Hi, the school suppliers who take our coding kits want a small cardboard two-wheeled car that carries a BBC micro:bit. Pupils build it, program it and drive it on a desk. Plan on 2,000 a year. We cut card and pack kits. We have no moulding tools and nobody here to assemble, so the pupil does the building with simple hand tools: no soldering, no knives, no glue that has to dry.

Standing on its wheels it should fit a 180 x 130 mm space on the classroom shelf and weigh under 200 g with cells. I'd like at least 0.2 m/s, with 30 g of paper decoration on top. It runs on 3 V from ordinary throwaway cells, and one set should give 2 hours of driving. It must be able to beep, and teachers want to plug in one extra device. There has to be one obvious way to cut the power.

The micro:bit is version 1: 51.6 x 42 x 1.6 mm, with five 4 mm contact holes in a row 6.5 mm from the contact edge, one in the middle and the others 11.4 and 21.6 mm either side. It goes back in the drawer afterwards, so don't modify it, and keep its lights, buttons and USB within reach. Children press buttons with about 10 N and push plugs in with 20 N. They'll also pick the car up by whatever sticks out on top, put the cells in backwards and hold the wheels still. None of that should break it, and a held wheel shouldn't restart the program.

The designer's answer:

## What the classroom asks of it

The car weighs about 1.5 N, or 1.8 N with decoration. Driving is the light duty. The hard loads come from hands: 10 N on a button, 20 N on a plug, and a lift by the controller.

At 0.2 m/s a wheel of diameter D must turn at 0.2 / (πD). Small hobby servos turn slowly, so wheel size and supply voltage settle the speed together.

## The main choices

| Question | Options | Outcome |
|---|---|---|
| Body | Flat 2 mm card, 84 wide: second moment 84 x 2³ / 12 = 56 mm⁴. Folded tray with two 25 mm walls: about 9,500 mm⁴ even at the servo windows | Tray |
| Third support | Caster, or the nose sliding on its fold | Sliding nose: about 0.2 N of drag, which the servos hardly notice |
| Servo fixing | Small screws into 2 mm card, or a window with a spacer between the servos | Window and spacer: no threads in card, no screws to lose |
| Servo supply | Straight from two cells, or through a step-up converter | Converter: straight from the cells, speed falls below 0.2 m/s once they drop under 2.8 V |
| Contact with the controller | Edge connector, or screws through the five holes | Screws: they hold and conduct at once |
| Cells | Two AA or two AAA | AAA: AA would run longer but add some 23 g, mostly over the sliding nose |

## Wheels, servos and speed

Each wheel sits directly on the spline of a 9 g continuous-rotation servo, rated 110 rpm at 4.8 V. On a 3.3 V rail that is 110 x 3.3 / 4.8 = 75.6, say 75 rpm. A wheel under 51 mm would then miss the speed. The stock 60 x 8 mm wheel gives π x 0.06 x 75 / 60 = 0.24 m/s unloaded.

The load is small. The nose carries about 0.5 N and drags with 0.2 N at a friction of 0.4. Reaching full speed in 0.2 s takes 0.18 kg x 1.2 m/s² = 0.22 N. Together that is 0.42 N x 30 mm / 2 = 0.0063 N·m per wheel, or 0.007 N·m with the wheels' own spin, against 0.035 N·m continuous and 0.07 N·m peak with both stalled. Steady drag costs about 3% of speed, which leaves 0.23 m/s.

The servo has plain bearings, so the wheel must not hang far out. Its inner face runs 0.8 mm from the servo's gear tower. Friction in the gearing and under the nose is the only brake.

## Holding servos in card

Each servo is pushed outward from inside until its flanges bear on the wall. The window is 23.3 x 12.6 mm for a 23.2 x 12.5 mm case, so its edges take the torque: 0.087 N·m with only one wheel held, and 0.087 N·m / 23 mm is about 4 N on 2 mm card.

The servo backs stand 44 mm apart. A folded channel 44.1 mm long goes down between them and keeps the flanges against the walls. Its foot is taped to the floor. Its top, 70 mm long, is taped over both cases, so the two servos act as one axle. Without that top, each servo could droop in its window.

## A lid that opens by hand

The tray's six corners are taped; the lid's stay open. The side, tip and tail skirts are folded to spring against the walls, and their friction should hold some 5 N, an estimate to be tested. A press from above doesn't rely on friction: the two slanted nose skirts stand in the tray's folds, and notches in the side skirts come down on the servo flanges.

A 20 x 6 mm slot behind the servos passes the leads. The largest plug is 5.8 x 4.5 mm across its grip, and the servo plugs are 7.8 x 2.54 mm.

A 30 x 20 mm opening lets a finger reach the controller's reset button from below. It runs from 10 mm ahead of the button to 15.5 mm behind the controller's rear edge, and the battery lead passes beside it.

## Boards and power

A breakout board lies under the controller. Five M3 x 16 screws pass through the contact holes into nuts soldered on the breakout. The inner three continue through standoffs 5 mm high and the lid into flange nuts, which they enter by 3.6 mm. The outer two tails pass freely through 3.4 mm holes.

From the battery socket the current goes through a resettable fuse, a transistor that blocks reversed cells, and the converter. The servos take their current there, never through the controller. A diode feeds the controller and keeps the servos off its regulator on USB.

A slide switch gives one control pin either to the buzzer or to the spare header. The fuse, transistor, converter, diode and switch are not drawn in the program. The battery plug is the power switch. It goes into the breakout, in the edge under button A.

## Pieces and processes

| Piece | Material | Process | What it asks of the shape |
|---|---|---|---|
| Tray, lid, spacer | 2 mm greyboard | Steel-rule die cutting and scoring, then folding | Flat blanks, open corners, folds 2 mm inside and 4 mm outside radius |
| Breakout | FR4, 1.6 mm | Circuit-board making, with parts soldered on by the board's supplier | Drilled holes, nuts on the controller side, other parts on the lid side |
| Wheels, tyres, servos | ABS, silicone, acetal | Bought | The servo's 4.8 mm, 20-tooth spline |
| Holder, screws, standoffs, nuts, tapes | ABS, steel, nylon, film | Bought | Stock sizes |

At 2,000 sets a year one die per card piece suits our trade. One stroke cuts the outline, windows and scores, so the servo windows stay in register with the folds.

## Building and service

1. Fold the tray, lid and spacer; tape the tray's corners.
2. Push the servos through their windows and press the spacer, with its tapes on, down between them.
3. Load the cells and tape the holder into the nose.
4. Fit the wheels and their screws.
5. Screw the controller to the breakout, then clamp both to the lid.
6. Feed three leads through the slot, press the lid in and plug in the servos.
7. Plug in the battery to start.

To change cells, unplug and lift the lid. Five screws and three nuts release the controller unmodified.

## Check against the brief

- **Shelf space, 180 x 130 mm:** met, about 160 x 115 mm standing nose down.
- **Under 200 g:** met by estimate, 150 g.
- **0.2 m/s with 30 g:** met by calculation, 0.23 m/s.
- **3 V supply:** met, two AAA cells.
- **2 hours' driving:** to be tested. About 0.7 Ah / 0.35 A = 2 h, with nothing spare. If the cells fall short, two AA and a holder for them must go in.
- **Beep and one extra device:** met, but not both at once, since they share a pin and the five holes offer no other. The device may draw the buzzer's 90 mA; the power sums allow for no more. The buyer must say whether it has to work while the car beeps.
- **One way to cut power:** met, the battery plug. On USB the controller stays on.
- **Controller unmodified, lights, buttons and USB in reach:** met. The reset button is on the underside, 4.4 mm above the lid, where a closed lid would admit a pencil and not a finger. The lid's opening gives 4.4 + 25 - 2 = 27.4 mm down to the tray's floor, and its 15.5 mm behind the controller let in a finger some 13 mm thick.
- **Building by pupils:** met. It takes a screwdriver, a small spanner and tape.
- **10 N on a button:** missed on the reset button, to be tested on A and B. These two lie 14 mm behind the only row of screws and 9 mm outside its outer standoffs, so at least 140 N·mm tips the boards on three standoffs 7 mm across, and the card will give a little. The controller has no holes for a second row. The finger opening starts 21 mm behind the screws and takes 20 of the lid's 79 mm of width, so this push and the plugs' have to be tested on the cut lid. The reset button is pushed upward, 31 mm behind the screws: that is 10 x 31 = 310 N·mm, and 10 N is twice the lid's estimated grip. Unless a thumb on the controller's face above the button takes that push, the lid comes off. It needs a catch that holds against 10 N and still opens by hand; this isn't in the model yet, and has to be tested too.
- **20 N on a plug:** to be tested. The farthest header lies 19.5 mm behind the screw row, so a push there also twists the boards. An outer clamp screw then takes 20 / 3 = 6.7 N along the row and 20 x 19.5 / 22.9 = 17 N across it, 18 N together, and bears on the 2 mm card with 18 / (3 x 2) = 3 MPa. The USB socket lies 7.5 mm above the lid, so a push there tips the boards with 20 x 7.5 = 150 N·mm and belongs in the same test.
- **Lifting by the top:** missed when it is held by the leads; to be tested when it is held by the controller, with an estimated 5 N of grip against 1.8 N. A lift by the looped leads pulls straight on their plugs, which may come off. Their spare length must go back inside the shell, behind the servos, and a tie must hold the rest flat on the lid, clear of fingers and tyres, but leave the battery plug enough free lead to be pulled out. The leads' path and the tie's place have to be worked out, and tried with the lid closed over the spare length.
- **Reversed cells:** met. The transistor guards only the breakout's socket; the controller's own stays open, with nothing of ours to protect it. So the battery holder is one with recessed positive contacts. Ribs 1 mm high stand beside each 0.5 mm contact and stop the flat end of a reversed cell 1 - 0.5 = 0.5 mm short of it, while the 1.2 mm tip of a cell put in right reaches it.
- **Held wheels:** missed on nearly spent cells, to be tested on better ones. With both stalled on half-used cells the controller should keep about 2 V, against the 1.8 V it needs. Nearly spent cells may restart it, and a long stall may overheat a servo. Past the controller's branch, the servos' feed needs its own current limiter that also shuts off when a stall lasts; its limit and delay have to be worked out for spent cells. The model that follows has neither this limiter nor the tied leads nor the lid's catch, and all three hold up its release.

Two more weak spots remain. Spent cells with the buzzer on draw about 0.74 A, just under the fuse's 0.75 A hold, and the 1.1 A of two stalled servos may trip it and restart the program. A fuse that holds more than 1.1 A must be chosen before release. The servo leads loop loosely above the tail with no clip, so until they are tied down a pupil must keep them off the tyres.

design.py (build123d, millimetres) builds the pieces and their assembly, and ends with product, the parts list, where each made piece names the folder of its shop programs. Its other words: bodies: what moves as one, the first standing still; joins: how the copies of a body hold; joints: a tree, each at 0 in the pose drawn; flexible: thin and springy; rolls: how it runs on the floor; cables: drawn only; order: each copy with the way it comes from, and how far; show: about six seconds of the product at work; comes_out: pulls right out; slack: loose by nature, but captive; along: threaded on before the wire is fixed; yearly: how many are made in a year; spec: the ratings, loads, sizes and flows of such a product; turn: leaves its place by turning; drives: what moves each axis; tools: tool points with their payload. Part 1 of 2:

FILE: design.py
"""Krazy Kar: a folded greyboard classroom car with two servo-driven wheels and a micro:bit."""
import math

from build123d import *


# The body's frame: x from the nose tip to the tail, y across, z up from the tray's underside.

# Card shell
CARD = 2
FOLD_R = CARD
FOLD_OUT = FOLD_R + CARD
SEAM, RELIEF = 0.1, 0.2  # a wall's end, and a fold's, stop this short of the corner
LENGTH, WIDTH, HEIGHT, TIP = 158, 84, 25, 21  # the tray outside; the nose tapers at 45 degrees
LID_PLAY = 0.5  # to the tray's sides, tip and tail
LID_INSET = 2 * CARD + LID_PLAY
LID_TIP = 15  # between the skirts
# The lid's corners aren't taped. Its skirts spring out against the sides, tip and tail, and their rub holds it with some 5 N
SIDE_SKIRT, END_SKIRT = 9, HEIGHT - 2 * FOLD_OUT  # their straight parts; the short ones press harder
SKIRT_FREE = 6  # degrees: out of the tray, their edges stand 1.2 and 2 further out
SKIRT_BITE = 0.05  # they are drawn as fitted, and this far into the walls
SLOT_X, SLOT_L, SLOT_W = 135, 6, 20
REACH_L, REACH_W, REACH_R, REACH_AHEAD = 30, 20, 5, 10  # a finger's way to the reset button, from 10 ahead of it
TAIL_HOLE = 3.4  # clears the M3 board screws
TAPE_W, TAPE_LEG = 18, 7  # clear tape on the tray's corners
TAPE_T = 0.1
TAPE_Z = HEIGHT - 1 - TAPE_W / 2
PAD_W, PAD_T = 12, 0.2  # double-sided tape
PAD_L, SERVO_PAD_L = 36, 70  # under the spacer and the battery holder; across both servos

# Servos: the 9 g micro size
AXLE_X, AXLE_Z = 118, HEIGHT / 2
SERVO_L, SERVO_W, SERVO_EDGE = 23.2, 12.5, 0.8
SERVO_BELOW, SERVO_ABOVE, TOWER_H = 18, 4, 8.7  # from the flanges' bearing face
SERVO_OFF = (SERVO_L - SERVO_W) / 2  # from the case's middle to its shaft
SERVO_SEAMS = (4 - SERVO_BELOW, -3.5)  # between bottom cap, middle case and gear cover
TOWER_D, PIN_BOSS_D, CASE_SCREW_INSET = 11.8, 5.6, 1.7
FLANGE_L, FLANGE_T, FLANGE_HOLES = 32.3, 2.5, 27.8
LEAD_Z = 1.8 - SERVO_BELOW
SPLINE_D, SPLINE_ROOT, SPLINE_TEETH, SPLINE_TOP = 4.8, 4.3, 20, 12.5
GEAR_D, GEAR_Z, GEAR_T, GEAR_PLAY = 9, 4.5, 2.5, 0.05  # the output gear under the cover
PILOT_D, PILOT_DEEP = 1.7, 7
SERVO_X, SERVO_Y, SERVO_TOP = AXLE_X - SERVO_OFF, WIDTH / 2 - CARD, AXLE_Z + SERVO_W / 2
WINDOW_L, WINDOW_H = SERVO_L + 0.1, SERVO_W + 0.1  # takes a 9 g servo's case and its torque
NOTCH_L, NOTCH_TOP = FLANGE_L + 2.5, SERVO_TOP + 0.1  # the side skirts sit down on the flanges

# Spacer: its web pushes both servos out against the walls, its foot sticks to the floor, and its top sticks to both cases.
# So the servos are one stiff axle, whatever the width to which the tray was folded
SPACER_GRIP, SPACER_LEAD, SPACER_RAMP = 0.1, 3, 6  # the lead-in takes servos that droop in their windows, or stand 2 too far in
SPACER_L, SPACER_W, SPACER_H = 2 * (SERVO_Y - SERVO_BELOW) + SPACER_GRIP, 18, SERVO_TOP
SPACER_X, SPACER_PAD = SERVO_X - 7, (FOLD_OUT + SPACER_W) / 2  # the web's outer face, and from there to the middle of both tapes

# Wheel and tyre: the stock 60 x 8 wheel of 9 g servos
TYRE_D, TYRE_W, TYRE_EDGE = 60, 7.9, 0.8
RIBS, RIB_W, RIB_H, RIB_L = 170, 0.6, 0.3, 6.2
WHEEL_W, RIM_D, RIM_BORE = 8, 50.4, 47.2
RIDGE_D, RIDGE_W, RIDGE_EDGE = 55.9, 5, 0.8  # under the tyre
SPOKES, SPOKE_ROOT, SPOKE_TIP, SPOKE_FILLET = 5, 7, 5, 1.5  # widths at the axis and at the rim
SPOKE_SLOT_FROM, SPOKE_SLOT_TO, SPOKE_SLOT_W = 12, 22, 2.2
HUB_R, HUB_FLAT, HUB_HOLE, HUB_HOLES = 9, 10.5, 2.2, 12.7
HUB_FACE, SPOKE_FACE, WEB_BACK = 2.5, 1.5, -0.5  # from the wheel's middle plane
BOSS_D, SOCKET_Z, SPLINE_PLAY, LEAD_IN = 8, -1, 0.06, 0.5  # on the inner face
SEAT_D, SEAT_Z, SCREW_HOLE = 5, 2.1, 2.4
DRAFT, ROOT_R = 1, 0.5
TRACK = 2 * (SERVO_Y + SPLINE_TOP - SOCKET_Z)
LEFT_SPOKE, RIGHT_SPOKE = 146, 27

# Controller: BBC micro:bit v1; its x runs from the row of rings toward the tail
RING_X = 49
PCB, PCB_W, PCB_CORNER, PCB_FRONT = 1.6, 51.6, 3, 6.5
BIT_L, BIT_MID = 42, 14
BIT_REAR = BIT_L - PCB_FRONT
FOIL = 0.1
FINGER_PITCH, FINGER_W, FINGER_END = 1.27, 0.9, -1
FINGER_L, END_FINGER_L = 5.2, 4.1
RING_Y = [n * FINGER_PITCH for n in (17, 9, 0, -9, -17)]  # P0, P1, P2, 3V, GND
RING_HOLE, RING_D = 4, 5.6
FINGER_Y = [y for y in ((n + 0.5) * FINGER_PITCH for n in range(-19, 19)) if all(abs(y - ring) > 2 * FINGER_PITCH for ring in RING_Y)]
END_FINGER_Y = 19.5 * FINGER_PITCH
LED_ROWS, LED_PITCH = 5, 4
BUTTON_Y, BUTTON, BUTTON_H, BUTTON_RIVETS, BUTTON_LEGS = 20.3, 6.2, 3.4, 4.4, 4.5
USB_TAB_D, USB_TAB_L = 1.1, 1.9  # two round pegs, and two oval tabs at the mouth
USB_PEGS, USB_TABS = ([(BIT_REAR - back, side * y) for side in (1, -1)] for back, y in ((4.3, 2.5), (1.5, 3.7)))
USB_L, USB_W, USB_H, USB_MOUTH = 5.6, 7.6, 2.5, BIT_REAR + 0.5  # on the back
RESET_X, RESET_Y, BIT_SOCKET_Y = BIT_REAR - 4.5, 10, 19  # on the back
CHIP_H, CHIPS = 0.9, ((19, -9, 6), (19, 8, 5), (13, -21, 3), (19, -21, 2))  # x, y, size: processor, USB chip, accelerometer, compass
BIT_SOCKET_W, BIT_SOCKET_H = 7.9, 5.5  # JST S2B-PH-SM4, left empty

# Battery plug and its socket: JST PHR-2 and S2B-PH-K
PH_L, PH_W, PH_H, PH_PITCH, PH_PIN, PH_KEY, PH_PLAY = 6.85, 4.7, 3.4, 2, 0.5, 1.2, 0.1
PH_GRIP_W, PH_GRIP_H = 5.8, 4.5
SOCKET_L, SOCKET_W, SOCKET_H, SOCKET_DEEP, SOCKET_PINS, SOCKET_HOLE = 7.6, 5.9, 4.8, 5, 6.25, 0.75  # its pins lie 6.25 behind its mouth
PH_AT, PH_ROLL = Vector(94.5, 28.5, 42), 48  # the plug hangs unplugged on its lead

# Breakout board; its parts face the lid
BREAKOUT_L = 31
NUT_D, NUT_H, NUT_SPIGOT, NUT_DEEP, NUT_HOLE = 5.56, 2, 4.09, 1.53, 4.25  # SMTSO-M3-2 solder nut
BUZZER, BUZZER_H, BUZZER_X, BUZZER_Y = 8.5, 3, 18, 4
PITCH, PIN, PIN_HOLE, PIN_BEND, PIN_L, PIN_TAIL = 2.54, 0.64, 1, 1.5, 6, 1.4  # 0.1 inch right-angle pin header
HEADER_X, HEADER_Y = 9.3, 15.5
HEADERS = {"P0": (HEADER_X + 4 * PITCH, 1), "P1": (HEADER_X, -1), "P2": (HEADER_X + 4 * PITCH, -1)}  # x, and the side it faces
SWITCH_X, SWITCH_Y, SWITCH_PEGS, PEG_HOLE = BREAKOUT_L - PCB_FRONT - 2.1, -8, 3, 0.9  # at the rear edge
SOCKET_X = HEADER_X  # the battery socket, in the edge under button A
PLUG_L, PLUG_W, PLUG_CONTACT = 14, 7.8, 0.6
BOARD_SCREW, BOARD_SCREW_L = 3, 16
CLAMPS_Y = RING_Y[1:-1]  # the three inner screws clamp the lid between a standoff and a flange nut
STANDOFF_D, STANDOFF_H, STANDOFF_BORE = 7, 5, 3.2
BOARD_NUT_AF, BOARD_NUT_H, BOARD_NUT_D, BOARD_NUT_RIM = 5.5, 3.7, 8, 0.7  # DIN 6923
BREAKOUT_Z = HEIGHT + STANDOFF_H
BIT_Z = BREAKOUT_Z + PCB + NUT_H + FOIL

# Battery holder for two IEC LR03 cells
HOLDER_X, HOLDER_L, HOLDER_W, HOLDER_H, HOLDER_WALL, FINGER_ROOM = 42, 53, 24.6, 13, 1.5, 20
CELL_D, CELL_L, BAY_D, BAY_PITCH = 10.3, 44.3, 10.7, 11.7
CELL_Z = 1 + CELL_D / 2
EYELET_D, EYELET_SHANK, EYELET_T, LINK_T = 4.5, 2, 0.5, 0.3
STOP_X, STOP_W, STOP_T = 3.5, 1.5, 1  # ribs beside the positive contacts; they keep a reversed cell's flat end off
BAY_END = HOLDER_L / 2 - HOLDER_WALL
SPRING_WIRE, SPRING_TURNS, SPRING_PRESS = 0.5, 4, 0.3
SPRING_L = 2 * (BAY_END - EYELET_T) - CELL_L + SPRING_PRESS
WIRE = 1.2

# The car stands on its tyres and on the fold under its nose tip.
NOSE_TO_AXLE = Vector(AXLE_X - FOLD_OUT, AXLE_Z - FOLD_OUT)
RAKE = math.degrees(math.asin((TYRE_D / 2 - FOLD_OUT) / NOSE_TO_AXLE.length) - math.atan2(NOSE_TO_AXLE.Y, NOSE_TO_AXLE.X))
CAR = Pos(0, 0, TYRE_D / 2) * Rot(0, -RAKE, 0) * Pos(-AXLE_X, 0, -AXLE_Z)

UP = (Align.CENTER, Align.CENTER, Align.MIN)
DOWN = (Align.CENTER, Align.CENTER, Align.MAX)


# Card shell


def hexagon(front, rear, width, tip):
    """The shell's plan, anticlockwise from the left corner of the tip."""
    half = [(front, -tip / 2), (front + (width - tip) / 2, -width / 2), (rear, -width / 2)]
    return [Vector(x, y) for x, y in half + [(x, -y) for x, y in half[::-1]]]


def sides(plan):
    """For each side of a plan: its plane (at its middle, x outward, y up), its length, and tan(half the turn) at its start and end."""
    ways = [b - a for a, b in zip(plan, plan[1:] + plan[:1])]
    turns = [math.tan(math.radians(ways[i - 1].get_angle(way)) / 2) for i, way in enumerate(ways)]
    return [(Plane(plan[i] + way / 2, x_dir=(way.Y, -way.X, 0), z_dir=-way), way.length, turns[i], turns[(i + 1) % len(plan)]) for i, way in enumerate(ways)]


def mitres(plan):
    """At each corner, the outward step that moves both of its sides by 1."""
    return [plane.x_dir + plane.z_dir * start for plane, _, start, _ in sides(plan)]


def inset(plan, by):
    return [corner - mitre * by for corner, mitre in zip(plan, mitres(plan))]


TRAY_PLAN = inset(hexagon(0, LENGTH, WIDTH, TIP), CARD)  # both along the walls' inner faces
LID_PLAN = hexagon(LID_INSET, LENGTH - LID_INSET, WIDTH - 2 * LID_INSET, LID_TIP)
NOSE_CORNERS, TAIL_CORNERS = (0, 1, 4, 5), (2, 3)


def skirt(lid_side, tray_side):
    gap = (tray_side.origin - lid_side.origin).dot(lid_side.x_dir) - CARD
    if math.isclose(gap, LID_PLAY):  # it leans out against the wall
        leg = SIDE_SKIRT if abs(lid_side.x_dir.Y) > 0.99 else END_SKIRT
        return 90 - math.degrees(math.asin((gap + SKIRT_BITE) / leg)), leg
    return 90, END_SKIRT + math.sqrt(FOLD_R**2 - (FOLD_R - gap) ** 2)  # the two slanted skirts stand in the tray's folds


TRAY_WALLS = [(90, HEIGHT - FOLD_OUT)] * len(TRAY_PLAN)  # for each side, the fold's angle and the straight length beyond it
LID_WALLS = [skirt(lid[0], tray[0]) for lid, tray in zip(sides(LID_PLAN), sides(TRAY_PLAN))]


def folded_box(plan, walls):
    """A floor on z = 0 with a wall folded up along each side of the plan; the corners stay open."""
    with BuildPart() as box:
        with BuildSketch():
            Polygon(*inset(plan, FOLD_R), align=None)
        extrude(amount=CARD)
        for (plane, length, start, end), (angle, leg) in zip(sides(plan), walls):
            centre = plane.location * Pos(-FOLD_R, FOLD_OUT)
            with BuildSketch(centre * Pos(0, 0, length / 2 - FOLD_R * start - RELIEF)):
                Circle(FOLD_OUT)
                Circle(FOLD_R, mode=Mode.SUBTRACT)
                Polygon((0, 0), (0, -2 * FOLD_OUT), Vector(0, -2 * FOLD_OUT).rotate(Axis.Z, angle), align=None, mode=Mode.INTERSECT)
            extrude(amount=FOLD_R * (start + end) + 2 * RELIEF - length)
            with BuildSketch(centre * Rot(0, 0, angle)):
                with Locations((0, -FOLD_OUT)):
                    Rectangle(leg, CARD, align=Align.MIN)
            extrude(amount=length / 2 - SEAM, both=True)
    return box.part


def make_tray():
    box = folded_box(TRAY_PLAN, TRAY_WALLS)
    with BuildPart() as tray:
        add(box)
        with Locations((SERVO_X, 0, AXLE_Z)):
            Box(WINDOW_L, WIDTH, WINDOW_H, mode=Mode.SUBTRACT)
    return tray.part


def make_lid():
    """Face down, as it is folded."""
    box = folded_box(LID_PLAN, LID_WALLS)
    with BuildPart() as lid:
        add(box)
        with BuildSketch():
            with Locations((SLOT_X, 0)):
                Rectangle(SLOT_L, SLOT_W)
            with Locations((RING_X + RESET_X - REACH_AHEAD, -RESET_Y)):  # face down, the lid has its y reversed
                RectangleRounded(REACH_L, REACH_W, REACH_R, align=(Align.MIN, Align.CENTER))
            with Locations(*[(RING_X, y) for y in RING_Y]):
                Circle(TAIL_HOLE / 2)
        extrude(amount=CARD, mode=Mode.SUBTRACT)
        with Locations((SERVO_X, 0, HEIGHT - NOTCH_TOP)):
            Box(NOTCH_L, WIDTH, HEIGHT, align=UP, mode=Mode.SUBTRACT)
    return lid.part


def make_spacer():
    """A channel on its side; the web's outer face is x = 0, and the foot lies on z = 0."""
    with BuildPart() as spacer:
        with BuildSketch(Plane.XZ):
            RectangleRounded(2 * SPACER_W, SPACER_H, FOLD_OUT, align=Align.MIN)
            offset(amount=-CARD, mode=Mode.SUBTRACT)
            Rectangle(SPACER_W, SPACER_H, align=Align.MIN, mode=Mode.INTERSECT)
        extrude(amount=SPACER_L / 2, both=True)
        with Locations((FOLD_OUT, 0, SPACER_H)):  # the top reaches over both servos
            Box(SPACER_W - FOLD_OUT, SERVO_PAD_L, CARD, align=(Align.MIN, Align.CENTER, Align.MAX))
        with BuildSketch(Plane.YZ):  # lead-in at both ends
            end = SPACER_L / 2
            Polygon((end - SPACER_LEAD, 0), (end, 0), (end, FOLD_OUT + SPACER_RAMP), (end - SPACER_LEAD, FOLD_OUT), align=None)
            mirror(about=Plane.YZ)
        extrude(amount=SPACER_W, both=True, mode=Mode.SUBTRACT)
    return spacer.part


def make_pad(length):
    """A strip of double-sided tape, across the car."""
    with BuildPart() as tape:
        Box(PAD_W, length, PAD_T, align=UP)
    return tape.part


def make_corner_tape(turn):
    """Round a corner that turns by so much; the walls' inner faces meet at the origin, and +x points out of it."""
    def skin(out):
        leg = [Vector(CARD + out, along).rotate(Axis.Z, turn / 2) for along in (SEAM - out * math.tan(math.radians(turn / 4)), TAPE_LEG)]
        return [(p.X, -p.Y) for p in leg[::-1]] + [(p.X, p.Y) for p in leg]
    with BuildPart() as tape:
        with BuildSketch():
            Polygon(*skin(TAPE_T), *skin(0)[::-1], align=None)
        extrude(amount=TAPE_W / 2, both=True)
    return tape.part


# Drives


def spline(grow=0):
    """Corners of the 20-tooth, 4.8 mm spline of 9 g servos."""
    return [Vector(((SPLINE_ROOT if n % 2 else SPLINE_D) + grow) / 2, 0).rotate(Axis.Z, n * 180 / SPLINE_TEETH) for n in range(2 * SPLINE_TEETH)]


def make_servo_case():
    """The shaft lies along z, and the flanges bear at z = 0."""
    middle = (-SERVO_OFF, 0)
    with BuildPart() as case:
        with BuildSketch(Plane.XY.offset(-SERVO_BELOW)):
            with Locations(middle):
                RectangleRounded(SERVO_L, SERVO_W, SERVO_EDGE)
        extrude(amount=SERVO_BELOW + SERVO_ABOVE)
        with BuildSketch(*[Plane.XY.offset(z) for z in SERVO_SEAMS]):
            with Locations(middle):
                RectangleRounded(SERVO_L, SERVO_W, SERVO_EDGE)
            offset(amount=-0.2, mode=Mode.SUBTRACT)
        extrude(amount=0.2, mode=Mode.SUBTRACT)
        with BuildSketch():
            with Locations(middle):
                RectangleRounded(FLANGE_L, SERVO_W, SERVO_EDGE)
                with GridLocations(FLANGE_HOLES, 0, 2, 1):
                    Circle(1, mode=Mode.SUBTRACT)
                with GridLocations(FLANGE_L, 0, 2, 1):
                    Rectangle(FLANGE_L - FLANGE_HOLES, 1.1, mode=Mode.SUBTRACT)
        extrude(amount=-FLANGE_T)
        with BuildSketch(Plane.XY.offset(SERVO_ABOVE)):
            Circle(TOWER_D / 2)
            with Locations((-SERVO_W / 2, 0)):
                Circle(PIN_BOSS_D / 2)
        extrude(amount=TOWER_H - SERVO_ABOVE)
        fillet(case.edges().group_by(Axis.Z)[-1], 0.5)
        with Locations((0, 0, GEAR_Z - GEAR_PLAY)):
            Cylinder(GEAR_D / 2 + 0.2, GEAR_T + 2 * GEAR_PLAY, align=UP, mode=Mode.SUBTRACT)
            Cylinder((SPLINE_D + GEAR_PLAY) / 2, TOWER_H, align=UP, mode=Mode.SUBTRACT)  # the output's plain bearing
        with Locations((*middle, -SERVO_BELOW)):
            with GridLocations(SERVO_L - 2 * CASE_SCREW_INSET, SERVO_W - 2 * CASE_SCREW_INSET, 2, 2):
                Cylinder(1.1, 0.6, align=UP, mode=Mode.SUBTRACT)  # the case screws' seats
    return case.part


def make_servo_output():
    with BuildPart() as output:
        with Locations((0, 0, GEAR_Z)):
            Cylinder(GEAR_D / 2, GEAR_T, align=UP)
            Cylinder(SPLINE_D / 2, TOWER_H - GEAR_Z, align=UP)
        with BuildSketch(Plane.XY.offset(TOWER_H)):
            Polygon(*spline(), align=None)
        extrude(amount=SPLINE_TOP - TOWER_H)
        with BuildSketch(Plane.XZ):  # lead-in
            with Locations((SPLINE_D / 2, SPLINE_TOP)):
                RegularPolygon(0.35, 4)
        revolve(axis=Axis.Z, mode=Mode.SUBTRACT)
        with Locations((0, 0, SPLINE_TOP)):
            Hole(PILOT_D / 2, PILOT_DEEP)
    return output.part


def make_wheel():
    """The outer face is up."""
    slope = math.tan(math.radians(DRAFT))
    bore, rim, ridge = RIM_BORE / 2, RIM_D / 2, RIDGE_D / 2
    root = bore + 0.2  # where the spokes have entered the rim
    with BuildPart() as wheel:
        with BuildSketch() as web:
            Circle(rim + 1)
            Circle(root, mode=Mode.SUBTRACT)
            Circle(HUB_R)
            with PolarLocations(0, SPOKES):
                Polygon((0, -SPOKE_ROOT / 2), (rim, -SPOKE_TIP / 2), (rim, SPOKE_TIP / 2), (0, SPOKE_ROOT / 2), align=None)
            fillet([v for v in web.vertices() if Vector(v).length < rim], SPOKE_FILLET)
            with PolarLocations((SPOKE_SLOT_FROM + SPOKE_SLOT_TO) / 2, SPOKES):
                SlotOverall(SPOKE_SLOT_TO - SPOKE_SLOT_FROM, SPOKE_SLOT_W, mode=Mode.SUBTRACT)
        extrude(amount=HUB_FACE, both=True, taper=DRAFT)
        with BuildSketch(Plane.XZ) as rooms:  # the spokes thin from the hub to the rim
            Polygon((HUB_FLAT, HUB_FACE), (root, SPOKE_FACE), (root, WHEEL_W / 2), (HUB_FLAT, WHEEL_W / 2), align=None)
            Polygon((0, WEB_BACK), (0, -WHEEL_W / 2), (root, -WHEEL_W / 2), (root, WEB_BACK), align=None)
            fillet(rooms.vertices().group_by(Axis.X)[-1].sort_by(Axis.Y)[1:3], 2 * ROOT_R)
        revolve(axis=Axis.Z, mode=Mode.SUBTRACT)
        with BuildSketch(Plane.XZ) as section:
            Polygon((bore, 0), (ridge, 0), (ridge - slope * RIDGE_W / 2, RIDGE_W / 2), (rim, RIDGE_W / 2),
                    (rim - slope * (WHEEL_W - RIDGE_W) / 2, WHEEL_W / 2), (bore + slope * WHEEL_W / 2, WHEEL_W / 2), align=None)
            fillet(section.vertices().sort_by(Axis.X)[-2], RIDGE_EDGE)
            fillet(section.vertices().sort_by_distance((rim, RIDGE_W / 2))[0], ROOT_R)
            mirror(about=Plane.XZ)
        revolve(axis=Axis.Z)
        with BuildSketch(Plane.XY.offset(WEB_BACK)):
            Circle(BOSS_D / 2)
        extrude(amount=-WHEEL_W / 2 - WEB_BACK, taper=DRAFT)
        fillet([e for e in wheel.edges().filter_by(GeomType.CIRCLE) if abs(e.radius - BOSS_D / 2) < 0.01], ROOT_R)
        with BuildSketch(Plane.XY.offset(SOCKET_Z)):
            Polygon(*spline(SPLINE_PLAY), align=None)
        extrude(amount=-WHEEL_W, mode=Mode.SUBTRACT)
        with Locations((0, 0, -WHEEL_W / 2)):
            Cone(SPLINE_ROOT / 2 + LEAD_IN, SPLINE_ROOT / 2, LEAD_IN, align=UP, mode=Mode.SUBTRACT)
        with Locations((0, 0, HUB_FACE)):
            CounterBoreHole(SCREW_HOLE / 2, SEAT_D / 2, HUB_FACE - SEAT_Z)
        with GridLocations(HUB_HOLES, 0, 2, 1):
            Hole(HUB_HOLE / 2)
    return wheel.part


def make_tyre():
    """As it comes, stretched over the wheel's ridge."""
    crown, bore, groove = TYRE_D / 2 - RIB_H, RIM_D / 2, RIDGE_D / 2
    with BuildPart() as tyre:
        with BuildSketch(Plane.XZ) as section:
            with Locations((bore, 0)):
                Rectangle(crown - bore, TYRE_W, align=(Align.MIN, Align.CENTER))
                Rectangle(groove - bore, RIDGE_W, align=(Align.MIN, Align.CENTER), mode=Mode.SUBTRACT)
            fillet(section.vertices().group_by(Axis.X)[1], RIDGE_EDGE)
            fillet(section.vertices().group_by(Axis.X)[0].sort_by(Axis.Y)[1:3], ROOT_R)
            fillet(section.vertices().group_by(Axis.X)[-1], TYRE_EDGE)
        revolve(axis=Axis.Z)
        with PolarLocations(crown, RIBS, start_angle=180 / RIBS):
            Box(2 * RIB_H, RIB_W, RIB_L)
    return tyre.part


def make_pan_screw(d, length, head_d, head_h, point):
    """A pan head with a cross recess; the shank points to -z. point: what its tip takes off the radius, and over what length."""
    with BuildPart() as screw:
        with BuildSketch(Plane.XZ) as section:
            Polygon((0, head_h), (0, -length), (d / 2 - point[0], -length), (d / 2, point[1] - length), (d / 2, 0), (head_d / 2, 0), (head_d / 2, head_h), align=None)
            fillet(section.vertices().group_by(Axis.X)[-1].sort_by(Axis.Y)[-1], 0.55 * head_h)
        revolve(axis=Axis.Z)
        with BuildSketch(Plane.XZ, Plane.YZ):
            Polygon((-0.5 * d, head_h), (-0.15 * d, 0.3 * head_h), (0.15 * d, 0.3 * head_h), (0.5 * d, head_h), align=None)
        extrude(amount=0.11 * d, both=True, mode=Mode.SUBTRACT)
    return screw.part


# Controller


def make_controller():
    with BuildPart() as board:
        with BuildSketch():
            with Locations((-PCB_FRONT, 0)):
                RectangleRounded(BIT_L, PCB_W, PCB_CORNER, align=(Align.MIN, Align.CENTER))
            with Locations(*[(0, y) for y in RING_Y]):
                Circle(RING_HOLE / 2 + FOIL, mode=Mode.SUBTRACT)
            with Locations(*USB_PEGS):
                Circle(USB_TAB_D / 2, mode=Mode.SUBTRACT)
            with Locations(*USB_TABS):
                SlotOverall(USB_TAB_L, USB_TAB_D, mode=Mode.SUBTRACT)
        extrude(amount=PCB)
        for x, y, size in CHIPS:
            with Locations((x, y, 0)):
                Box(size, size, CHIP_H, align=DOWN)
    return board.part


def make_controller_ring():
    """A plated hole with its wide finger on both faces."""
    with BuildPart() as ring:
        with BuildSketch(Plane.XY.offset(-FOIL), Plane.XY.offset(PCB)):
            Circle(RING_D / 2)
            Rectangle(FINGER_L - FINGER_END, 3 * FINGER_PITCH + FINGER_W, align=(Align.MAX, Align.CENTER))
        extrude(amount=FOIL)
        Cylinder(RING_HOLE / 2 + FOIL, PCB, align=UP)
        Hole(RING_HOLE / 2)
    return ring.part


def make_controller_finger(length):
    with BuildPart() as finger:
        Box(length, FINGER_W, FOIL, align=(Align.MAX, Align.CENTER, Align.MIN))
    return finger.part


def make_controller_led():
    with BuildPart() as led:
        Box(2, 1, 0.3, align=UP)
        with BuildSketch(led.faces().sort_by(Axis.Z)[-1]):
            Rectangle(1.4, 1)
        extrude(amount=0.4, taper=10)
    return led.part


def make_button():
    with BuildPart() as button:
        with BuildSketch():
            RectangleRounded(BUTTON, BUTTON, 0.4)
        extrude(amount=BUTTON_H)
        with Locations((0, 0, BUTTON_H)):
            with GridLocations(BUTTON_RIVETS, BUTTON_RIVETS, 2, 2):
                Cylinder(0.5, 0.25, align=UP)
        with GridLocations(BUTTON + 1, BUTTON_LEGS, 2, 2):
            Box(1.6, 0.8, 0.5, align=UP)
    return button.part


def make_button_cap():
    with BuildPart() as cap:
        Cylinder(1.75, 0.9, align=UP)
        fillet(cap.edges().sort_by(Axis.Z)[-1], 0.2)
    return cap.part


def make_usb_socket():
    """Micro-USB B, under the controller's rear edge; its four tabs come through the board."""
    with BuildPart() as socket:
        with Locations((USB_MOUTH, 0, -USB_H / 2)):
            Box(USB_L, USB_W, USB_H, align=(Align.MAX, Align.CENTER, Align.CENTER))
            Box(4, 6.9, 1.85, align=(Align.MAX, Align.CENTER, Align.CENTER), mode=Mode.SUBTRACT)
        with BuildSketch():
            with Locations(*USB_PEGS):
                Circle(USB_TAB_D / 2)
            with Locations(*USB_TABS):
                SlotOverall(USB_TAB_L, USB_TAB_D)
        extrude(amount=PCB + FOIL)
    return socket.part


def make_battery_socket(width, height, tails=False):
    """A side-entry JST PH socket under a board; its mouth is at the origin. tails: its pins go up through the board."""
    behind = (Align.MAX, Align.CENTER, Align.CENTER)
    with BuildPart() as socket:
        Box(SOCKET_L, width, height, align=behind)
        Box(SOCKET_DEEP, PH_W + PH_PLAY, PH_H + PH_PLAY, align=behind, mode=Mode.SUBTRACT)
        with BuildSketch(Plane.YZ):  # lead-in
            Rectangle(PH_W + 0.7, PH_H + 0.7)
        extrude(amount=-0.3, taper=45, mode=Mode.SUBTRACT)
        with Locations((0, 0, -height / 2)):
            Box(SOCKET_DEEP, PH_KEY + 2 * PH_PLAY, height, align=behind, mode=Mode.SUBTRACT)  # keyway
        with GridLocations(0, PH_PITCH, 1, 2):
            with Locations((-SOCKET_DEEP, 0, 0)):
                Box(3.4, PH_PIN, PH_PIN, align=(Align.MIN, Align.CENTER, Align.CENTER))
            if tails:
                with Locations((-SOCKET_PINS, 0, height / 2)):
                    Box(PH_PIN, PH_PIN, PCB + PIN_TAIL, align=UP)
    return socket.part


def make_battery_plug():
    with BuildPart() as plug:
        Box(PH_L, PH_W, PH_H)
        with Locations((PH_L / 2, 0, 0)):
            Box(1, PH_GRIP_W, PH_GRIP_H, align=(Align.MAX, Align.CENTER, Align.CENTER))  # finger grip
        with Locations((-1, 0, -PH_H / 2)):
            Box(4, PH_KEY, 0.5, align=DOWN)
        with GridLocations(0, PH_PITCH, 1, 2):
            with Locations((-PH_L / 2, 0, 0)):
                Box(4, PH_PIN, PH_PIN, align=(Align.MIN, Align.CENTER, Align.CENTER), mode=Mode.SUBTRACT)
            with Locations((-1.2, 0, PH_H / 2)):
                Box(1.2, 1.2, 0.8, mode=Mode.SUBTRACT)  # the contacts' lances
    return plug.part


# Breakout


def header_pins(name):
    """Ground, supply and signal of a header, on the breakout as it lies with its parts up."""
    x, side = HEADERS[name]
    return [(x - side * n * PITCH, -side * HEADER_Y) for n in (-1, 0, 1)]


SOCKET_PADS = [(SOCKET_X + n * PH_PITCH / 2, SOCKET_PINS - PCB_W / 2) for n in (-1, 1)]  # plus and minus


def make_breakout():
    """Parts side up; in the car it is turned over about x."""
    with BuildPart() as board:
        with BuildSketch():
            with Locations((-PCB_FRONT, 0)):
                RectangleRounded(BREAKOUT_L, PCB_W, PCB_CORNER, align=(Align.MIN, Align.CENTER))
            with Locations(*[(0, y) for y in RING_Y]):
                Circle(NUT_HOLE / 2, mode=Mode.SUBTRACT)
            with Locations(*[pin for name in HEADERS for pin in header_pins(name)]):
                Circle(PIN_HOLE / 2, mode=Mode.SUBTRACT)
            with Locations(*SOCKET_PADS):
                Circle(SOCKET_HOLE / 2, mode=Mode.SUBTRACT)
            with Locations((SWITCH_X, SWITCH_Y)):
                with GridLocations(0, SWITCH_PEGS, 1, 2):
                    Circle(PEG_HOLE / 2, mode=Mode.SUBTRACT)
        extrude(amount=PCB)
    return board.part


def make_solder_nut():
    with BuildPart() as nut:
        Cylinder(NUT_D / 2, NUT_H, align=UP)
        Cylinder(NUT_SPIGOT / 2, NUT_DEEP, align=DOWN)
        chamfer(nut.edges().sort_by(Axis.Z)[0], 0.3)
        Hole(BOARD_SCREW / 2)
    return nut.part


def make_standoff():
    with BuildPart() as standoff:
        Cylinder(STANDOFF_D / 2, STANDOFF_H, align=UP)
        Hole(STANDOFF_BORE / 2)
    return standoff.part


def make_board_nut():
    """Its flange bears at z = 0, and the hexagon hangs below."""
    with BuildPart() as nut:
        with BuildSketch():
            RegularPolygon(BOARD_NUT_AF / 2, 6, major_radius=False)
        extrude(amount=-BOARD_NUT_H)
        Cylinder(BOARD_NUT_D / 2, BOARD_NUT_RIM, align=DOWN)
        CounterSinkHole(BOARD_SCREW / 2, BOARD_SCREW / 2 + 0.3, counter_sink_angle=90)
    return nut.part


def make_header():
    """It stands on z = 0, and its pins point to +y."""
    with BuildPart() as header:
        with Locations((0, PIN_BEND, 0)):
            Box(3 * PITCH, PITCH, PITCH, align=(Align.CENTER, Align.MIN, Align.MIN))
        with GridLocations(PITCH, 0, 3, 1):
            with Locations((0, -PIN / 2, PITCH / 2)):
                Box(PIN, PIN / 2 + PIN_BEND + PITCH + PIN_L, PIN, align=(Align.CENTER, Align.MIN, Align.CENTER))
                Box(PIN, PIN, PITCH / 2 + PCB + PIN_TAIL, align=(Align.CENTER, Align.MIN, Align.MAX))
    return header.part


def make_servo_plug():
    """Three-way 0.1 inch housing; its mouth is at y = 0, and its contacts grip the pins."""
    with BuildPart() as plug:
        Box(PLUG_W, PLUG_L, PITCH, align=(Align.CENTER, Align.MIN, Align.CENTER))
        chamfer(plug.edges().filter_by(Axis.Y).group_by(Axis.Z)[-1], 0.4)
        with GridLocations(PITCH, 0, 3, 1):
            Box(PLUG_CONTACT, PIN_L + 1, PLUG_CONTACT, align=(Align.CENTER, Align.MIN, Align.CENTER), mode=Mode.SUBTRACT)
            with Locations((0, PLUG_L, 0)):
                Box(1.7, 2, 1.7, mode=Mode.SUBTRACT)  # the wires enter here
            with Locations((0, PIN_L, PITCH / 2)):
                Box(1.4, 3, 0.8, mode=Mode.SUBTRACT)  # the contacts' lances
        with Locations((0, PLUG_L - 3, -PITCH / 2)):
            Cylinder(0.6, 0.15, align=UP, mode=Mode.SUBTRACT)  # a dimple in its plain face
    return plug.part


def make_buzzer():
    with BuildPart() as buzzer:
        Box(BUZZER, BUZZER, BUZZER_H, align=UP)
        chamfer(buzzer.edges().filter_by(Axis.Z), 0.8)
        with Locations((BUZZER / 2, 0, BUZZER_H / 2)):
            Box(2, 2.5, 0.8, mode=Mode.SUBTRACT)  # sound port, toward the tail
    return buzzer.part


# Battery pack


def make_battery_holder():
    """The cells lie along y."""
    with BuildPart() as holder:
        Box(HOLDER_W, HOLDER_L, HOLDER_H, align=UP)
        fillet(holder.edges().filter_by(Axis.Z), 1)
        with BuildSketch(Plane.XZ):
            with Locations((0, CELL_Z + (BAY_D - CELL_D) / 2)):
                with GridLocations(BAY_PITCH, 0, 2, 1):
                    Circle(BAY_D / 2)
                    Rectangle(BAY_D, HOLDER_H, align=(Align.CENTER, Align.MIN))
        extrude(amount=BAY_END, both=True, mode=Mode.SUBTRACT)
        with Locations((0, 0, CELL_Z + 1)):
            Box(HOLDER_W, FINGER_ROOM, HOLDER_H, align=UP, mode=Mode.SUBTRACT)
        with BuildSketch(Plane.XZ):
            with Locations((0, CELL_Z)):
                with GridLocations(BAY_PITCH, 0, 2, 1):
                    Circle(EYELET_SHANK / 2)
        extrude(amount=HOLDER_L, both=True, mode=Mode.SUBTRACT)
        with BuildSketch(Plane.XZ.offset(HOLDER_L / 2)):
            with Locations((0, CELL_Z)):
                SlotCenterToCenter(BAY_PITCH, EYELET_D)
        extrude(amount=-LINK_T, mode=Mode.SUBTRACT)
        for end in (1, -1):  # each bay has its positive contact at the other end
            with Locations(*[(end * BAY_PITCH / 2 + x, end * BAY_END, 1) for x in (-STOP_X, STOP_X)]):
                Box(STOP_W, 2 * STOP_T, HOLDER_H - 1, align=UP)  # half of it lies in the end wall
    return holder.part


def make_holder_eyelet():
    """Through an end wall, whose inner face is z = 0."""
    with BuildPart() as eyelet:
        Cylinder(EYELET_D / 2, EYELET_T, align=UP)
        Cylinder(EYELET_SHANK / 2, HOLDER_WALL, align=DOWN)
        with Locations((0, 0, -HOLDER_WALL)):
            Cylinder(EYELET_D / 2, EYELET_T, align=DOWN)
    return eyelet.part


def make_holder_link():
    """Riveted under two eyelets, it puts the cells in series."""
    with BuildPart() as link:
        with BuildSketch():
            SlotCenterToCenter(BAY_PITCH, EYELET_D)
            with GridLocations(BAY_PITCH, 0, 2, 1):
                Circle(EYELET_SHANK / 2, mode=Mode.SUBTRACT)
        extrude(amount=LINK_T)
    return link.part


def make_holder_spring():
    """A conical coil."""
    # Free, it is some 3 longer; it is drawn fitted, and a little into the cell that it presses on
    rise = SPRING_L - SPRING_WIRE
    with BuildPart() as spring:
        with BuildLine():
            coil = Helix(rise / SPRING_TURNS, rise, EYELET_D / 2 - SPRING_WIRE, center=(0, 0, SPRING_WIRE / 2), cone_angle=15)
        with BuildSketch(Plane(coil @ 0, z_dir=coil % 0)):
            Circle(SPRING_WIRE / 2)
        sweep(is_frenet=True)
    return spring.part


def make_cell():
    with BuildPart() as cell:
        Cylinder(CELL_D / 2, CELL_L - 1.2, align=UP)
        chamfer(cell.edges().filter_by(GeomType.CIRCLE), 0.4)
        Cylinder(1.85, CELL_L, align=UP)
    return cell.part

# Places


NOSE_TAPES, TAIL_TAPES = ([CAR * Plane(TRAY_PLAN[i] + Vector(0, 0, TAPE_Z), x_dir=mitres(TRAY_PLAN)[i]).location for i in corners] for corners in (NOSE_CORNERS, TAIL_CORNERS))
LEFT, RIGHT = (CAR * Pos(AXLE_X, side * SERVO_Y, AXLE_Z) * Rot(-side * 90, 0, 0) for side in (-1, 1))
SHAFTS = [LEFT * Rot(0, 0, LEFT_SPOKE), RIGHT * Rot(0, 0, -RIGHT_SPOKE)]
WHEELS = [shaft * Pos(0, 0, SPLINE_TOP - SOCKET_Z) for shaft in SHAFTS]
BIT = CAR * Pos(RING_X, 0, BIT_Z)
BUTTONS = [BIT * Pos(BIT_MID, BUTTON_Y, PCB), BIT * Pos(BIT_MID, -BUTTON_Y, PCB), BIT * Pos(RESET_X, RESET_Y, 0) * Rot(180, 0, 0)]
SOCKET_AT, SOCKET_TURN = Vector(RING_X + SOCKET_X, PCB_W / 2, BREAKOUT_Z - SOCKET_H / 2), Rot(0, 0, 90)
BREAKOUT = CAR * Pos(RING_X, 0, BREAKOUT_Z + PCB) * Rot(180, 0, 0)
HEADER_AT = {name: BREAKOUT * Pos(x, -side * HEADER_Y, PCB) * Rot(0, 0, 90 + side * 90) for name, (x, side) in HEADERS.items()}
PLUGS = [HEADER_AT[name] * Pos(0, PIN_BEND + PITCH, PITCH / 2) for name in ("P1", "P2")]
HOLDER = CAR * Pos(HOLDER_X, 0, CARD + PAD_T)
BAYS = [HOLDER * Rot(0, 0, turn) * Pos(BAY_PITCH / 2, -BAY_END, CELL_Z) * Rot(-90, 0, 0) for turn in (0, 180)]  # at the spring's end, z along the cell
EYELETS = [bay * end for bay in BAYS for end in (Pos(), Pos(0, 0, 2 * BAY_END) * Rot(180, 0, 0))]

if __name__ == "__main__":
    nose_tape, tail_tape = make_corner_tape(45), make_corner_tape(90)
    servo_case, servo_output, wheel, tyre = make_servo_case(), make_servo_output(), make_wheel(), make_tyre()
    wheel_screw, board_screw = make_pan_screw(2.2, 9.5, 4.2, 1.8, (0.9, 1.8)), make_pan_screw(BOARD_SCREW, BOARD_SCREW_L, 5.6, 2.4, (0.35, 0.35))
    ring, finger, end_finger, led = make_controller_ring(), make_controller_finger(FINGER_L), make_controller_finger(END_FINGER_L), make_controller_led()
    button, button_cap, nut, header, servo_plug = make_button(), make_button_cap(), make_solder_nut(), make_header(), make_servo_plug()
    eyelet, spring, cell = make_holder_eyelet(), make_holder_spring(), make_cell()
    standoff, board_nut = make_standoff(), make_board_nut()
    assembly = Compound(children=[
        CAR * make_tray(),  # Tray-1
        CAR * Pos(0, 0, HEIGHT) * Rot(180, 0, 0) * make_lid(),  # Lid-1
        *[at * nose_tape for at in NOSE_TAPES],  # Nose tape
        *[at * tail_tape for at in TAIL_TAPES],  # Tail tape
        CAR * Pos(SPACER_X + SPACER_PAD, 0, CARD) * make_pad(PAD_L),  # Spacer tape-1
        CAR * Pos(SPACER_X, 0, CARD + PAD_T) * make_spacer(),  # Spacer-1
        CAR * Pos(SPACER_X + SPACER_PAD, 0, SERVO_TOP) * make_pad(SERVO_PAD_L),  # Servo tape-1
        *[at * servo_case for at in (LEFT, RIGHT)],  # Servo case
        *[at * servo_output for at in SHAFTS],  # Servo output
        *[at * wheel for at in WHEELS],  # Wheel
        *[at * tyre for at in WHEELS],  # Tyre
        *[at * Pos(0, 0, SEAT_Z) * wheel_screw for at in WHEELS],  # Wheel screw
        HOLDER * Pos(0, 0, -PAD_T) * make_pad(PAD_L),  # Holder tape-1
        HOLDER * make_battery_holder(),  # Battery holder-1
        *[at * eyelet for at in EYELETS],  # Holder eyelet
        *[at * Pos(0, 0, EYELET_T) * spring for at in BAYS],  # Holder spring
        HOLDER * Pos(0, LINK_T - HOLDER_L / 2, CELL_Z) * Rot(90, 0, 0) * make_holder_link(),  # Holder link-1
        *[at * Pos(0, 0, 2 * BAY_END - EYELET_T - CELL_L) * cell for at in BAYS],  # Cell
        CAR * Pos(PH_AT) * Rot(PH_ROLL, 0, 0) * make_battery_plug(),  # Battery plug-1
        BREAKOUT * make_breakout(),  # Breakout-1
        *[CAR * Pos(RING_X, y, BREAKOUT_Z + PCB) * nut for y in RING_Y],  # Solder nut
        *[at * header for at in HEADER_AT.values()],  # Header
        BREAKOUT * Pos(BUZZER_X, BUZZER_Y, PCB) * make_buzzer(),  # Buzzer-1
        CAR * Pos(SOCKET_AT) * SOCKET_TURN * make_battery_socket(SOCKET_W, SOCKET_H, tails=True),  # Battery socket-1
        *[at * servo_plug for at in PLUGS],  # Servo plug
        BIT * make_controller(),  # Controller-1
        *[BIT * Pos(0, y, 0) * ring for y in RING_Y],  # Controller ring
        *[BIT * Pos(FINGER_END, y, PCB) * finger for y in FINGER_Y],  # Controller finger
        *[BIT * Pos(FINGER_END, side * END_FINGER_Y, PCB) * end_finger for side in (1, -1)],  # Controller end finger
        *[BIT * Pos(BIT_MID, 0, PCB) * at * led for at in GridLocations(LED_PITCH, LED_PITCH, LED_ROWS, LED_ROWS)],  # Controller LED
        *[at * button for at in BUTTONS],  # Controller button
        *[at * Pos(0, 0, BUTTON_H) * button_cap for at in BUTTONS],  # Controller button cap
        BIT * make_usb_socket(),  # Controller USB socket-1
        BIT * Pos(BIT_REAR, BIT_SOCKET_Y, -BIT_SOCKET_H / 2) * make_battery_socket(BIT_SOCKET_W, BIT_SOCKET_H),  # Controller battery socket-1
        *[BIT * Pos(0, y, PCB + FOIL) * board_screw for y in RING_Y],  # Board screw
        *[CAR * Pos(RING_X, y, HEIGHT) * standoff for y in CLAMPS_Y],  # Standoff
        *[CAR * Pos(RING_X, y, HEIGHT - CARD) * board_nut for y in CLAMPS_Y],  # Board nut
    ])


# Leads


def placed(point):
    """A point of the body's frame, in the car as it stands."""
    return list((CAR * Pos(point)).position)


def raked(way):
    return list(Vector(way).normalized().rotate(Axis.Y, -RAKE))


def lead(colours, start, way, end, end_body="chassis"):
    """Wires side by side. way: points, each with the side on which the last colour lies; start and end: point, heading, step from wire to wire."""
    points = [Vector(point) for point, *_ in (start, *way, end)]
    stations = [start]
    for before, point, after, (_, side) in zip(points, points[1:], points[2:], way):
        heading = ((point - before).normalized() + (after - point).normalized()).normalized()
        stations.append((point, heading, (Vector(side) - heading * Vector(side).dot(heading)).normalized() * WIRE))
    stations.append(end)
    bodies = ["chassis"] * (len(stations) - 1) + [end_body]
    return [{"d": WIRE, "finish": f"{colour} plastic",
             "through": [[body, placed(Vector(point) + Vector(step) * (n - (len(colours) - 1) / 2)), raked(heading)] for body, (point, heading, step) in zip(bodies, stations)]}
            for n, colour in enumerate(colours)]


def at_servo(side):
    return (AXLE_X + SERVO_W / 2, side * (SERVO_Y + LEAD_Z), AXLE_Z), (1, 0, 0), (0, 0, -side * WIRE)


def at_plug(name):
    return (RING_X + HEADERS[name][0], 1 - (HEADER_Y + PIN_BEND + PITCH + PLUG_L), BREAKOUT_Z - PITCH / 2), (0, 1, 0), (PITCH, 0, 0)


SERVO_COLOURS = ("#5a3226", "#c8302c", "#f5922e")  # ground, supply, signal
LEFT_LEAD = lead(SERVO_COLOURS, at_servo(-1), [
    ((133, -18, 11), (-1, 0, 2)), ((135, -9, 13), (-1, 0, 0)),  # inside the shell
    ((SLOT_X, -5, 24), (-1, 0, 0)), ((137, -2, 31), (-1, 0, 0)), ((139, -2, 41), (-4, 1, 2)), ((142, -9, 49), (-2, 2, 3)), ((143, -19, 55), (-3, 1, 2)),
    ((135, -35, 57), (-3, 2, -1)), ((128, -48, 55), (-3, 2, 1)), ((120, -55, 51), (-1, -1, 4)), ((110, -54, 47), (-1, -4, 1)), ((93, -49, 42), (0, -4, -1)),
    ((79, -48, 37), (-1, -4, 1)), ((68, -45.5, 34), (-1, 0, 4)), ((61, -41.5, 30.5), (2, 1, 2))], at_plug("P1"))
RIGHT_LEAD = lead(SERVO_COLOURS, at_servo(1), [
    ((138, 18, 10), (1, 1, -2)), ((143, 2, 7), (1, 0, 0)), ((140, -10, 12), (1, 0, 0)),  # inside the shell
    ((SLOT_X, -8.5, 24), (1, 0, 0)), ((134, -7, 34), (1, 0, 0)), ((130, -1, 42), (3, 0, 2)), ((124, 9, 46), (3, 0, 3)), ((120, 16, 51), (4, 1, 1)),
    ((119, 21, 58), (4, 2, -1)), ((124, 20, 68), (3, 0, -2)), ((130, 12, 74), (3, -1, -3)), ((129, 1, 75), (3, 0, -3)), ((123, -13, 70), (3, -2, 0)),
    ((114, -25, 62), (3, -3, 1)), ((107, -31, 55), (2, -4, 0)), ((97, -33, 49), (2, -3, -1)), ((90, -38, 44), (3, -3, 0)), ((83, -43, 37), (3, -2, -2)),
    ((73.5, -42.5, 30.5), (3, 0, -2))], at_plug("P2"))
BATTERY_LEAD = lead(("black", "#d8344a"), ((HOLDER_X, HOLDER_L / 2 + EYELET_T, CARD + PAD_T + CELL_Z), (2, 3, 0), (BAY_PITCH, 0, 0)), [
    ((59, 32, 8), (0, -1, 0)), ((76, 24, 13), (0, -1, 0)), ((92, 25, 21), (0, -1, 0)), ((104, 22, 22), (0, -1, 0)), ((114, 14, 22), (0, -1, 0)), ((124, 6, 22), (0, -1, 0)), ((131, 3, 20.5), (0, -1, 0)),  # inside the shell
    ((SLOT_X, 1, 24), (-1, -2, 0)), ((140, 1, 33), (-1, 0, 0)), ((143, 1, 43), (-3, 2, 0)), ((141, 2, 55), (-4, 1, 1)), ((137, 9, 61), (-2, 0, 3)),
    ((132, 18, 62), (1, 1, 4)), ((126, 25, 58), (0, 3, 3)), ((116, 30, 51), (-1, 3, 2)), ((106, 29, 45), (-1, 3, 2))],
    (PH_AT + Vector(PH_L / 2, 0, 0), (-1, 0, 0), Vector(0, PH_PITCH, 0).rotate(Axis.X, PH_ROLL)), "battery plug")

# A hand swings the battery plug on its lead into line with the socket, and pushes it home.
PH_HOME = SOCKET_AT - Vector(0, SOCKET_DEEP - PH_L / 2, 0)
PH_LEAN = math.tan(math.radians(PH_ROLL / 2))
PH_AXIS = Vector(-PH_LEAN, -PH_LEAN, 1).normalized()  # one turn about this undoes its roll and brings it a quarter round
PH_TURN = 2 * math.degrees(math.atan(math.sqrt(1 + 2 * PH_LEAN**2)))
PH_PUSH = (PH_AT - PH_HOME).dot(PH_AXIS) / PH_AXIS.Y
PH_SWING = PH_HOME + Vector(0, PH_PUSH, 0) - PH_AT
PH_PIVOT = PH_AT + PH_SWING / 2 + PH_AXIS.cross(PH_SWING) / (2 * math.tan(math.radians(PH_TURN / 2)))


def copies(piece, count):
    return [f"{piece}-{n + 1}" for n in range(count)]


MICROBIT = "BBC micro:bit v1 controller module, 3 V"
SERVO = "9 g continuous-rotation micro servo, 3 to 6 V, 0.127 N m and 110 rpm at 4.8 V"
WHEEL = "60 x 8 five-spoke wheel with silicone tyre, for a 4.8 mm spline of 20 teeth"
PAD = "double-sided adhesive tape, 12 wide"
PACK = "2 x AAA battery holder with recessed positive contacts, 3 V, with lead"
GREYBOARD = "#c4bcb0 card"
ABOVE, BELOW = raked((0, 0, 1)), raked((0, 0, -1))
DRIVES = (("left wheel", 1, -1), ("right wheel", 2, 1))  # joint, copy number, side
CORNER_TAPES = [(name, list(at.x_axis.direction)) for piece, places in (("Nose tape", NOSE_TAPES), ("Tail tape", TAIL_TAPES))
                for name, at in zip(copies(piece, len(places)), places)]  # each with the way out of its corner
PACK_PARTS = ["Battery holder-1", *copies("Holder eyelet", 4), *copies("Holder spring", 2), "Holder link-1"]
BIT_PARTS = ["Controller-1", *copies("Controller ring", 5), *copies("Controller finger", len(FINGER_Y)), *copies("Controller end finger", 2), *copies("Controller LED", LED_ROWS**2),
             *copies("Controller button", 3), *copies("Controller button cap", 3), "Controller USB socket-1", "Controller battery socket-1"]

product = {
    "name": "Krazy Kar, a cardboard two-wheeled micro:bit car",
    "yearly": 2000,
    "pieces": {
        "Tray": {"folder": "tray", "material": "card", "finish": GREYBOARD},
        "Lid": {"folder": "lid", "material": "card", "finish": GREYBOARD},
        "Spacer": {"folder": "spacer", "material": "card", "finish": GREYBOARD},
        "Breakout": {"folder": "breakout", "material": "FR4", "finish": "white plastic"},
        "Nose tape": {"bought": "clear adhesive tape, 18 wide, 16 long", "material": "acetate", "finish": "clear", "grams": 0.03},
        "Tail tape": {"bought": "clear adhesive tape, 18 wide, 17 long", "material": "acetate", "finish": "clear", "grams": 0.03},
        "Spacer tape": {"bought": f"{PAD}, {PAD_L} long", "material": "PET", "finish": "white plastic", "grams": 0.1},
        "Servo tape": {"bought": f"{PAD}, {SERVO_PAD_L} long", "material": "PET", "finish": "white plastic", "grams": 0.2},
        "Holder tape": {"bought": f"{PAD}, {PAD_L} long", "material": "PET", "finish": "white plastic", "grams": 0.1},
        "Servo case": {"bought": SERVO, "material": "ABS", "finish": "#141c5a plastic", "grams": 8.6},
        "Servo output": {"bought": SERVO, "material": "acetal (POM)", "finish": "white plastic", "grams": 0.4},
        "Wheel": {"bought": WHEEL, "material": "ABS", "finish": "black plastic", "grams": 6},
        "Tyre": {"bought": WHEEL, "material": "silicone", "finish": "black rubber", "grams": 5.5},
        "Wheel screw": {"bought": "TAPPING 2.2x9.5"},
        "Board screw": {"bought": f"ISO7045 M{BOARD_SCREW}x{BOARD_SCREW_L}", "finish": "nickel"},
        "Standoff": {"bought": "round nylon spacer for M3, 7 x 3.2 x 5", "material": "PA6", "finish": "white plastic", "grams": 0.17},
        "Board nut": {"bought": "flange nut M3, to DIN 6923", "material": "cold-heading steel C10C", "finish": "zinc steel", "grams": 0.6,
                      "threads": [{"male": False, "d": BOARD_SCREW, "pitch": 0.5, "from": [0, 0, 0], "to": [0, 0, -BOARD_NUT_H]}]},
        "Battery holder": {"bought": PACK, "material": "ABS", "finish": "black plastic", "grams": 6},  # bought in ABS, on which the tape holds
        "Holder eyelet": {"bought": PACK, "material": "brass C260", "finish": "nickel", "grams": 0.15},
        "Holder spring": {"bought": PACK, "material": "spring steel", "finish": "nickel", "grams": 0.1, "flexible": True},
        "Holder link": {"bought": PACK, "material": "steel DC01", "finish": "nickel", "grams": 0.15},
        "Battery plug": {"bought": "JST PHR-2 plug, 2 A", "material": "PA6", "finish": "white plastic", "grams": 0.2},
        "Battery socket": {"bought": "JST S2B-PH-K socket, 2 A", "material": "PA6", "finish": "white plastic", "grams": 0.15},
        "Cell": {"bought": "CELL AAA", "grams": 11.5},
        "Solder nut": {"bought": "SMTSO-M3-2 solder nut, tinned steel", "material": "free-cutting steel 11SMnPb30", "finish": "tin", "grams": 0.35,
                       "threads": [{"male": False, "d": BOARD_SCREW, "pitch": 0.5, "from": [0, 0, NUT_H], "to": [0, 0, -NUT_DEEP]}]},
        "Header": {"bought": "right-angle pin header 1 x 3, 2.54 pitch, 3 A", "material": "PA6", "finish": "black plastic", "grams": 0.2},
        "Buzzer": {"bought": "magnetic buzzer 8.5 x 8.5 x 3, side port, 3 V 90 mA", "material": "PBT-GF30", "finish": "black plastic", "grams": 0.5},
        "Servo plug": {"bought": "three-way servo plug, 2.54 pitch, 3 A", "material": "PA6", "finish": "black plastic", "grams": 0.4},
        "Controller": {"bought": MICROBIT, "material": "FR4", "finish": "#202024 plastic", "grams": 6.3},
        "Controller ring": {"bought": MICROBIT, "material": "copper", "finish": "gold", "grams": 0.03},
        "Controller finger": {"bought": MICROBIT, "material": "copper", "finish": "gold", "grams": 0.003},
        "Controller end finger": {"bought": MICROBIT, "material": "copper", "finish": "gold", "grams": 0.003},
        "Controller LED": {"bought": MICROBIT, "material": "PC", "finish": "#eeeadc plastic", "grams": 0.003},
        "Controller button": {"bought": MICROBIT, "material": "stainless steel 304", "finish": "stainless steel", "grams": 0.25},
        "Controller button cap": {"bought": MICROBIT, "material": "PA6", "finish": "black plastic", "grams": 0.02},
        "Controller USB socket": {"bought": MICROBIT, "material": "stainless steel 304", "finish": "stainless steel", "grams": 0.25},
        "Controller battery socket": {"bought": MICROBIT, "material": "PA6", "finish": "white plastic", "grams": 0.3},
    },
    "bodies": {
        "chassis": [],
        **{name: [f"{piece}-{n}" for piece in ("Servo output", "Wheel", "Tyre", "Wheel screw")] for name, n, _ in DRIVES},
        "battery plug": ["Battery plug-1"],
    },
    "joins": [
        # The tapes hold by their own pressure-sensitive adhesive, and no glue is applied
        *[[tape, "Tray-1", "glue"] for tape, _ in CORNER_TAPES],
        ["Spacer tape-1", "Tray-1", "glue"], ["Spacer-1", "Spacer tape-1", "glue"],
        *[["Servo tape-1", part, "glue"] for part in ("Spacer-1", *copies("Servo case", 2))],
        ["Holder tape-1", "Tray-1", "glue"], ["Battery holder-1", "Holder tape-1", "glue"],
        ["Lid-1", "Tray-1", "press"],  # a friction fit: the skirts spring out against the walls
        *[[part, "Breakout-1", "solder"] for part in (*copies("Solder nut", 5), *copies("Header", 3), "Buzzer-1", "Battery socket-1")],
        ["Servo plug-1", "Header-2", "press"], ["Servo plug-2", "Header-3", "press"],  # sprung contacts grip the pins, and fingers pull the plugs off
    ],
    "joints": [
        *[{"name": name, "type": "hinge", "on": "chassis", "moves": name, "at": [0, side * TRACK / 2, TYRE_D / 2], "axis": [0, -1, 0]} for name, _, side in DRIVES],
        # No axis of the car: the plug hangs free on its lead, and a hand carries it into the socket, whose contacts grip it
        {"name": "plug", "type": "turn-slide", "on": "chassis", "moves": "battery plug", "at": placed(PH_PIVOT), "axis": [0, 1, 0], "about": raked(PH_AXIS),
         "range": {"slide": [-PH_PUSH, 0], "turn": [0, PH_TURN]}, "slack": True, "comes_out": True},
    ],
    # At 3.3 of its 4.8 V a servo runs at 75 rpm, or 0.24 m/s, and stalls at 0.087 N m.
    # With both stalled the converter limits, at 2.75 V on new cells: that gives the peak of 0.07 N m, and half of it is for good.
    # Dragging the nose and reaching full speed in 0.2 s ask 0.007 N m of each.
    "drives": [{"joint": name, "by": [f"Servo case-{n}", f"Servo output-{n}"], "rated": 0.035, "peak": 0.07, "speed": 450, "brake": False} for name, n, _ in DRIVES],
    "rolls": {"along": [-1, 0, 0], "wheels": [[name, f"Tyre-{n}"] for name, n, _ in DRIVES]},
    "tools": [{"on": "Lid-1", "at": placed((LENGTH * 2 / 3, 0, HEIGHT)), "payload_kg": 0.03}],
    # Cells, 3 V new and 1.8 V spent; 0.35 A when driving, 0.74 A when spent and with the buzzer on, 1.1 A at the converter's limit with both servos stalled:
    #   red and black lead > JST PH plug > Battery socket-1 on the breakout > resettable fuse, which holds 0.75 A and trips at 1.5 A
    #   > P-channel MOSFET, which blocks reversed cells > step-up converter.
    #   The plug is the power switch and the stop. Put into the controller's own socket by mistake, it runs the controller alone and harms nothing.
    # Servo rail, 3.3 V from the converter over the cells' whole life; 0.22 A when driving, 0.8 A with both servos stalled:
    #   Left servo: its own driver, pulses from P1, Header-2, Servo plug-1; brown ground, red 3.3 V, orange signal; 0.1 A running, 0.5 A at stall.
    #   Right servo: the same from P2, Header-3, Servo plug-2.
    #   Buzzer: P0 through the slide switch and a transistor, 90 mA; the switch's other way gives P0 to the spare Header-1.
    # Controller rail, 3.1 V and 15 mA: servo rail > Schottky diode and 100 uF > solder nuts and screws, which are meant to conduct > 3V and GND rings.
    #   No motor current passes through the controller, and on USB the diode keeps the servos off its regulator.
    #   With both servos stalled on half-used cells (2.5 V, 0.7 ohm with fuse and MOSFET) it keeps 2 V of the 1.8 that it needs.
    #   Buttons, LEDs, accelerometer, compass and radio are on the controller. There are no brakes or encoders.
    "cables": [*LEFT_LEAD, *RIGHT_LEAD, *BATTERY_LEAD],
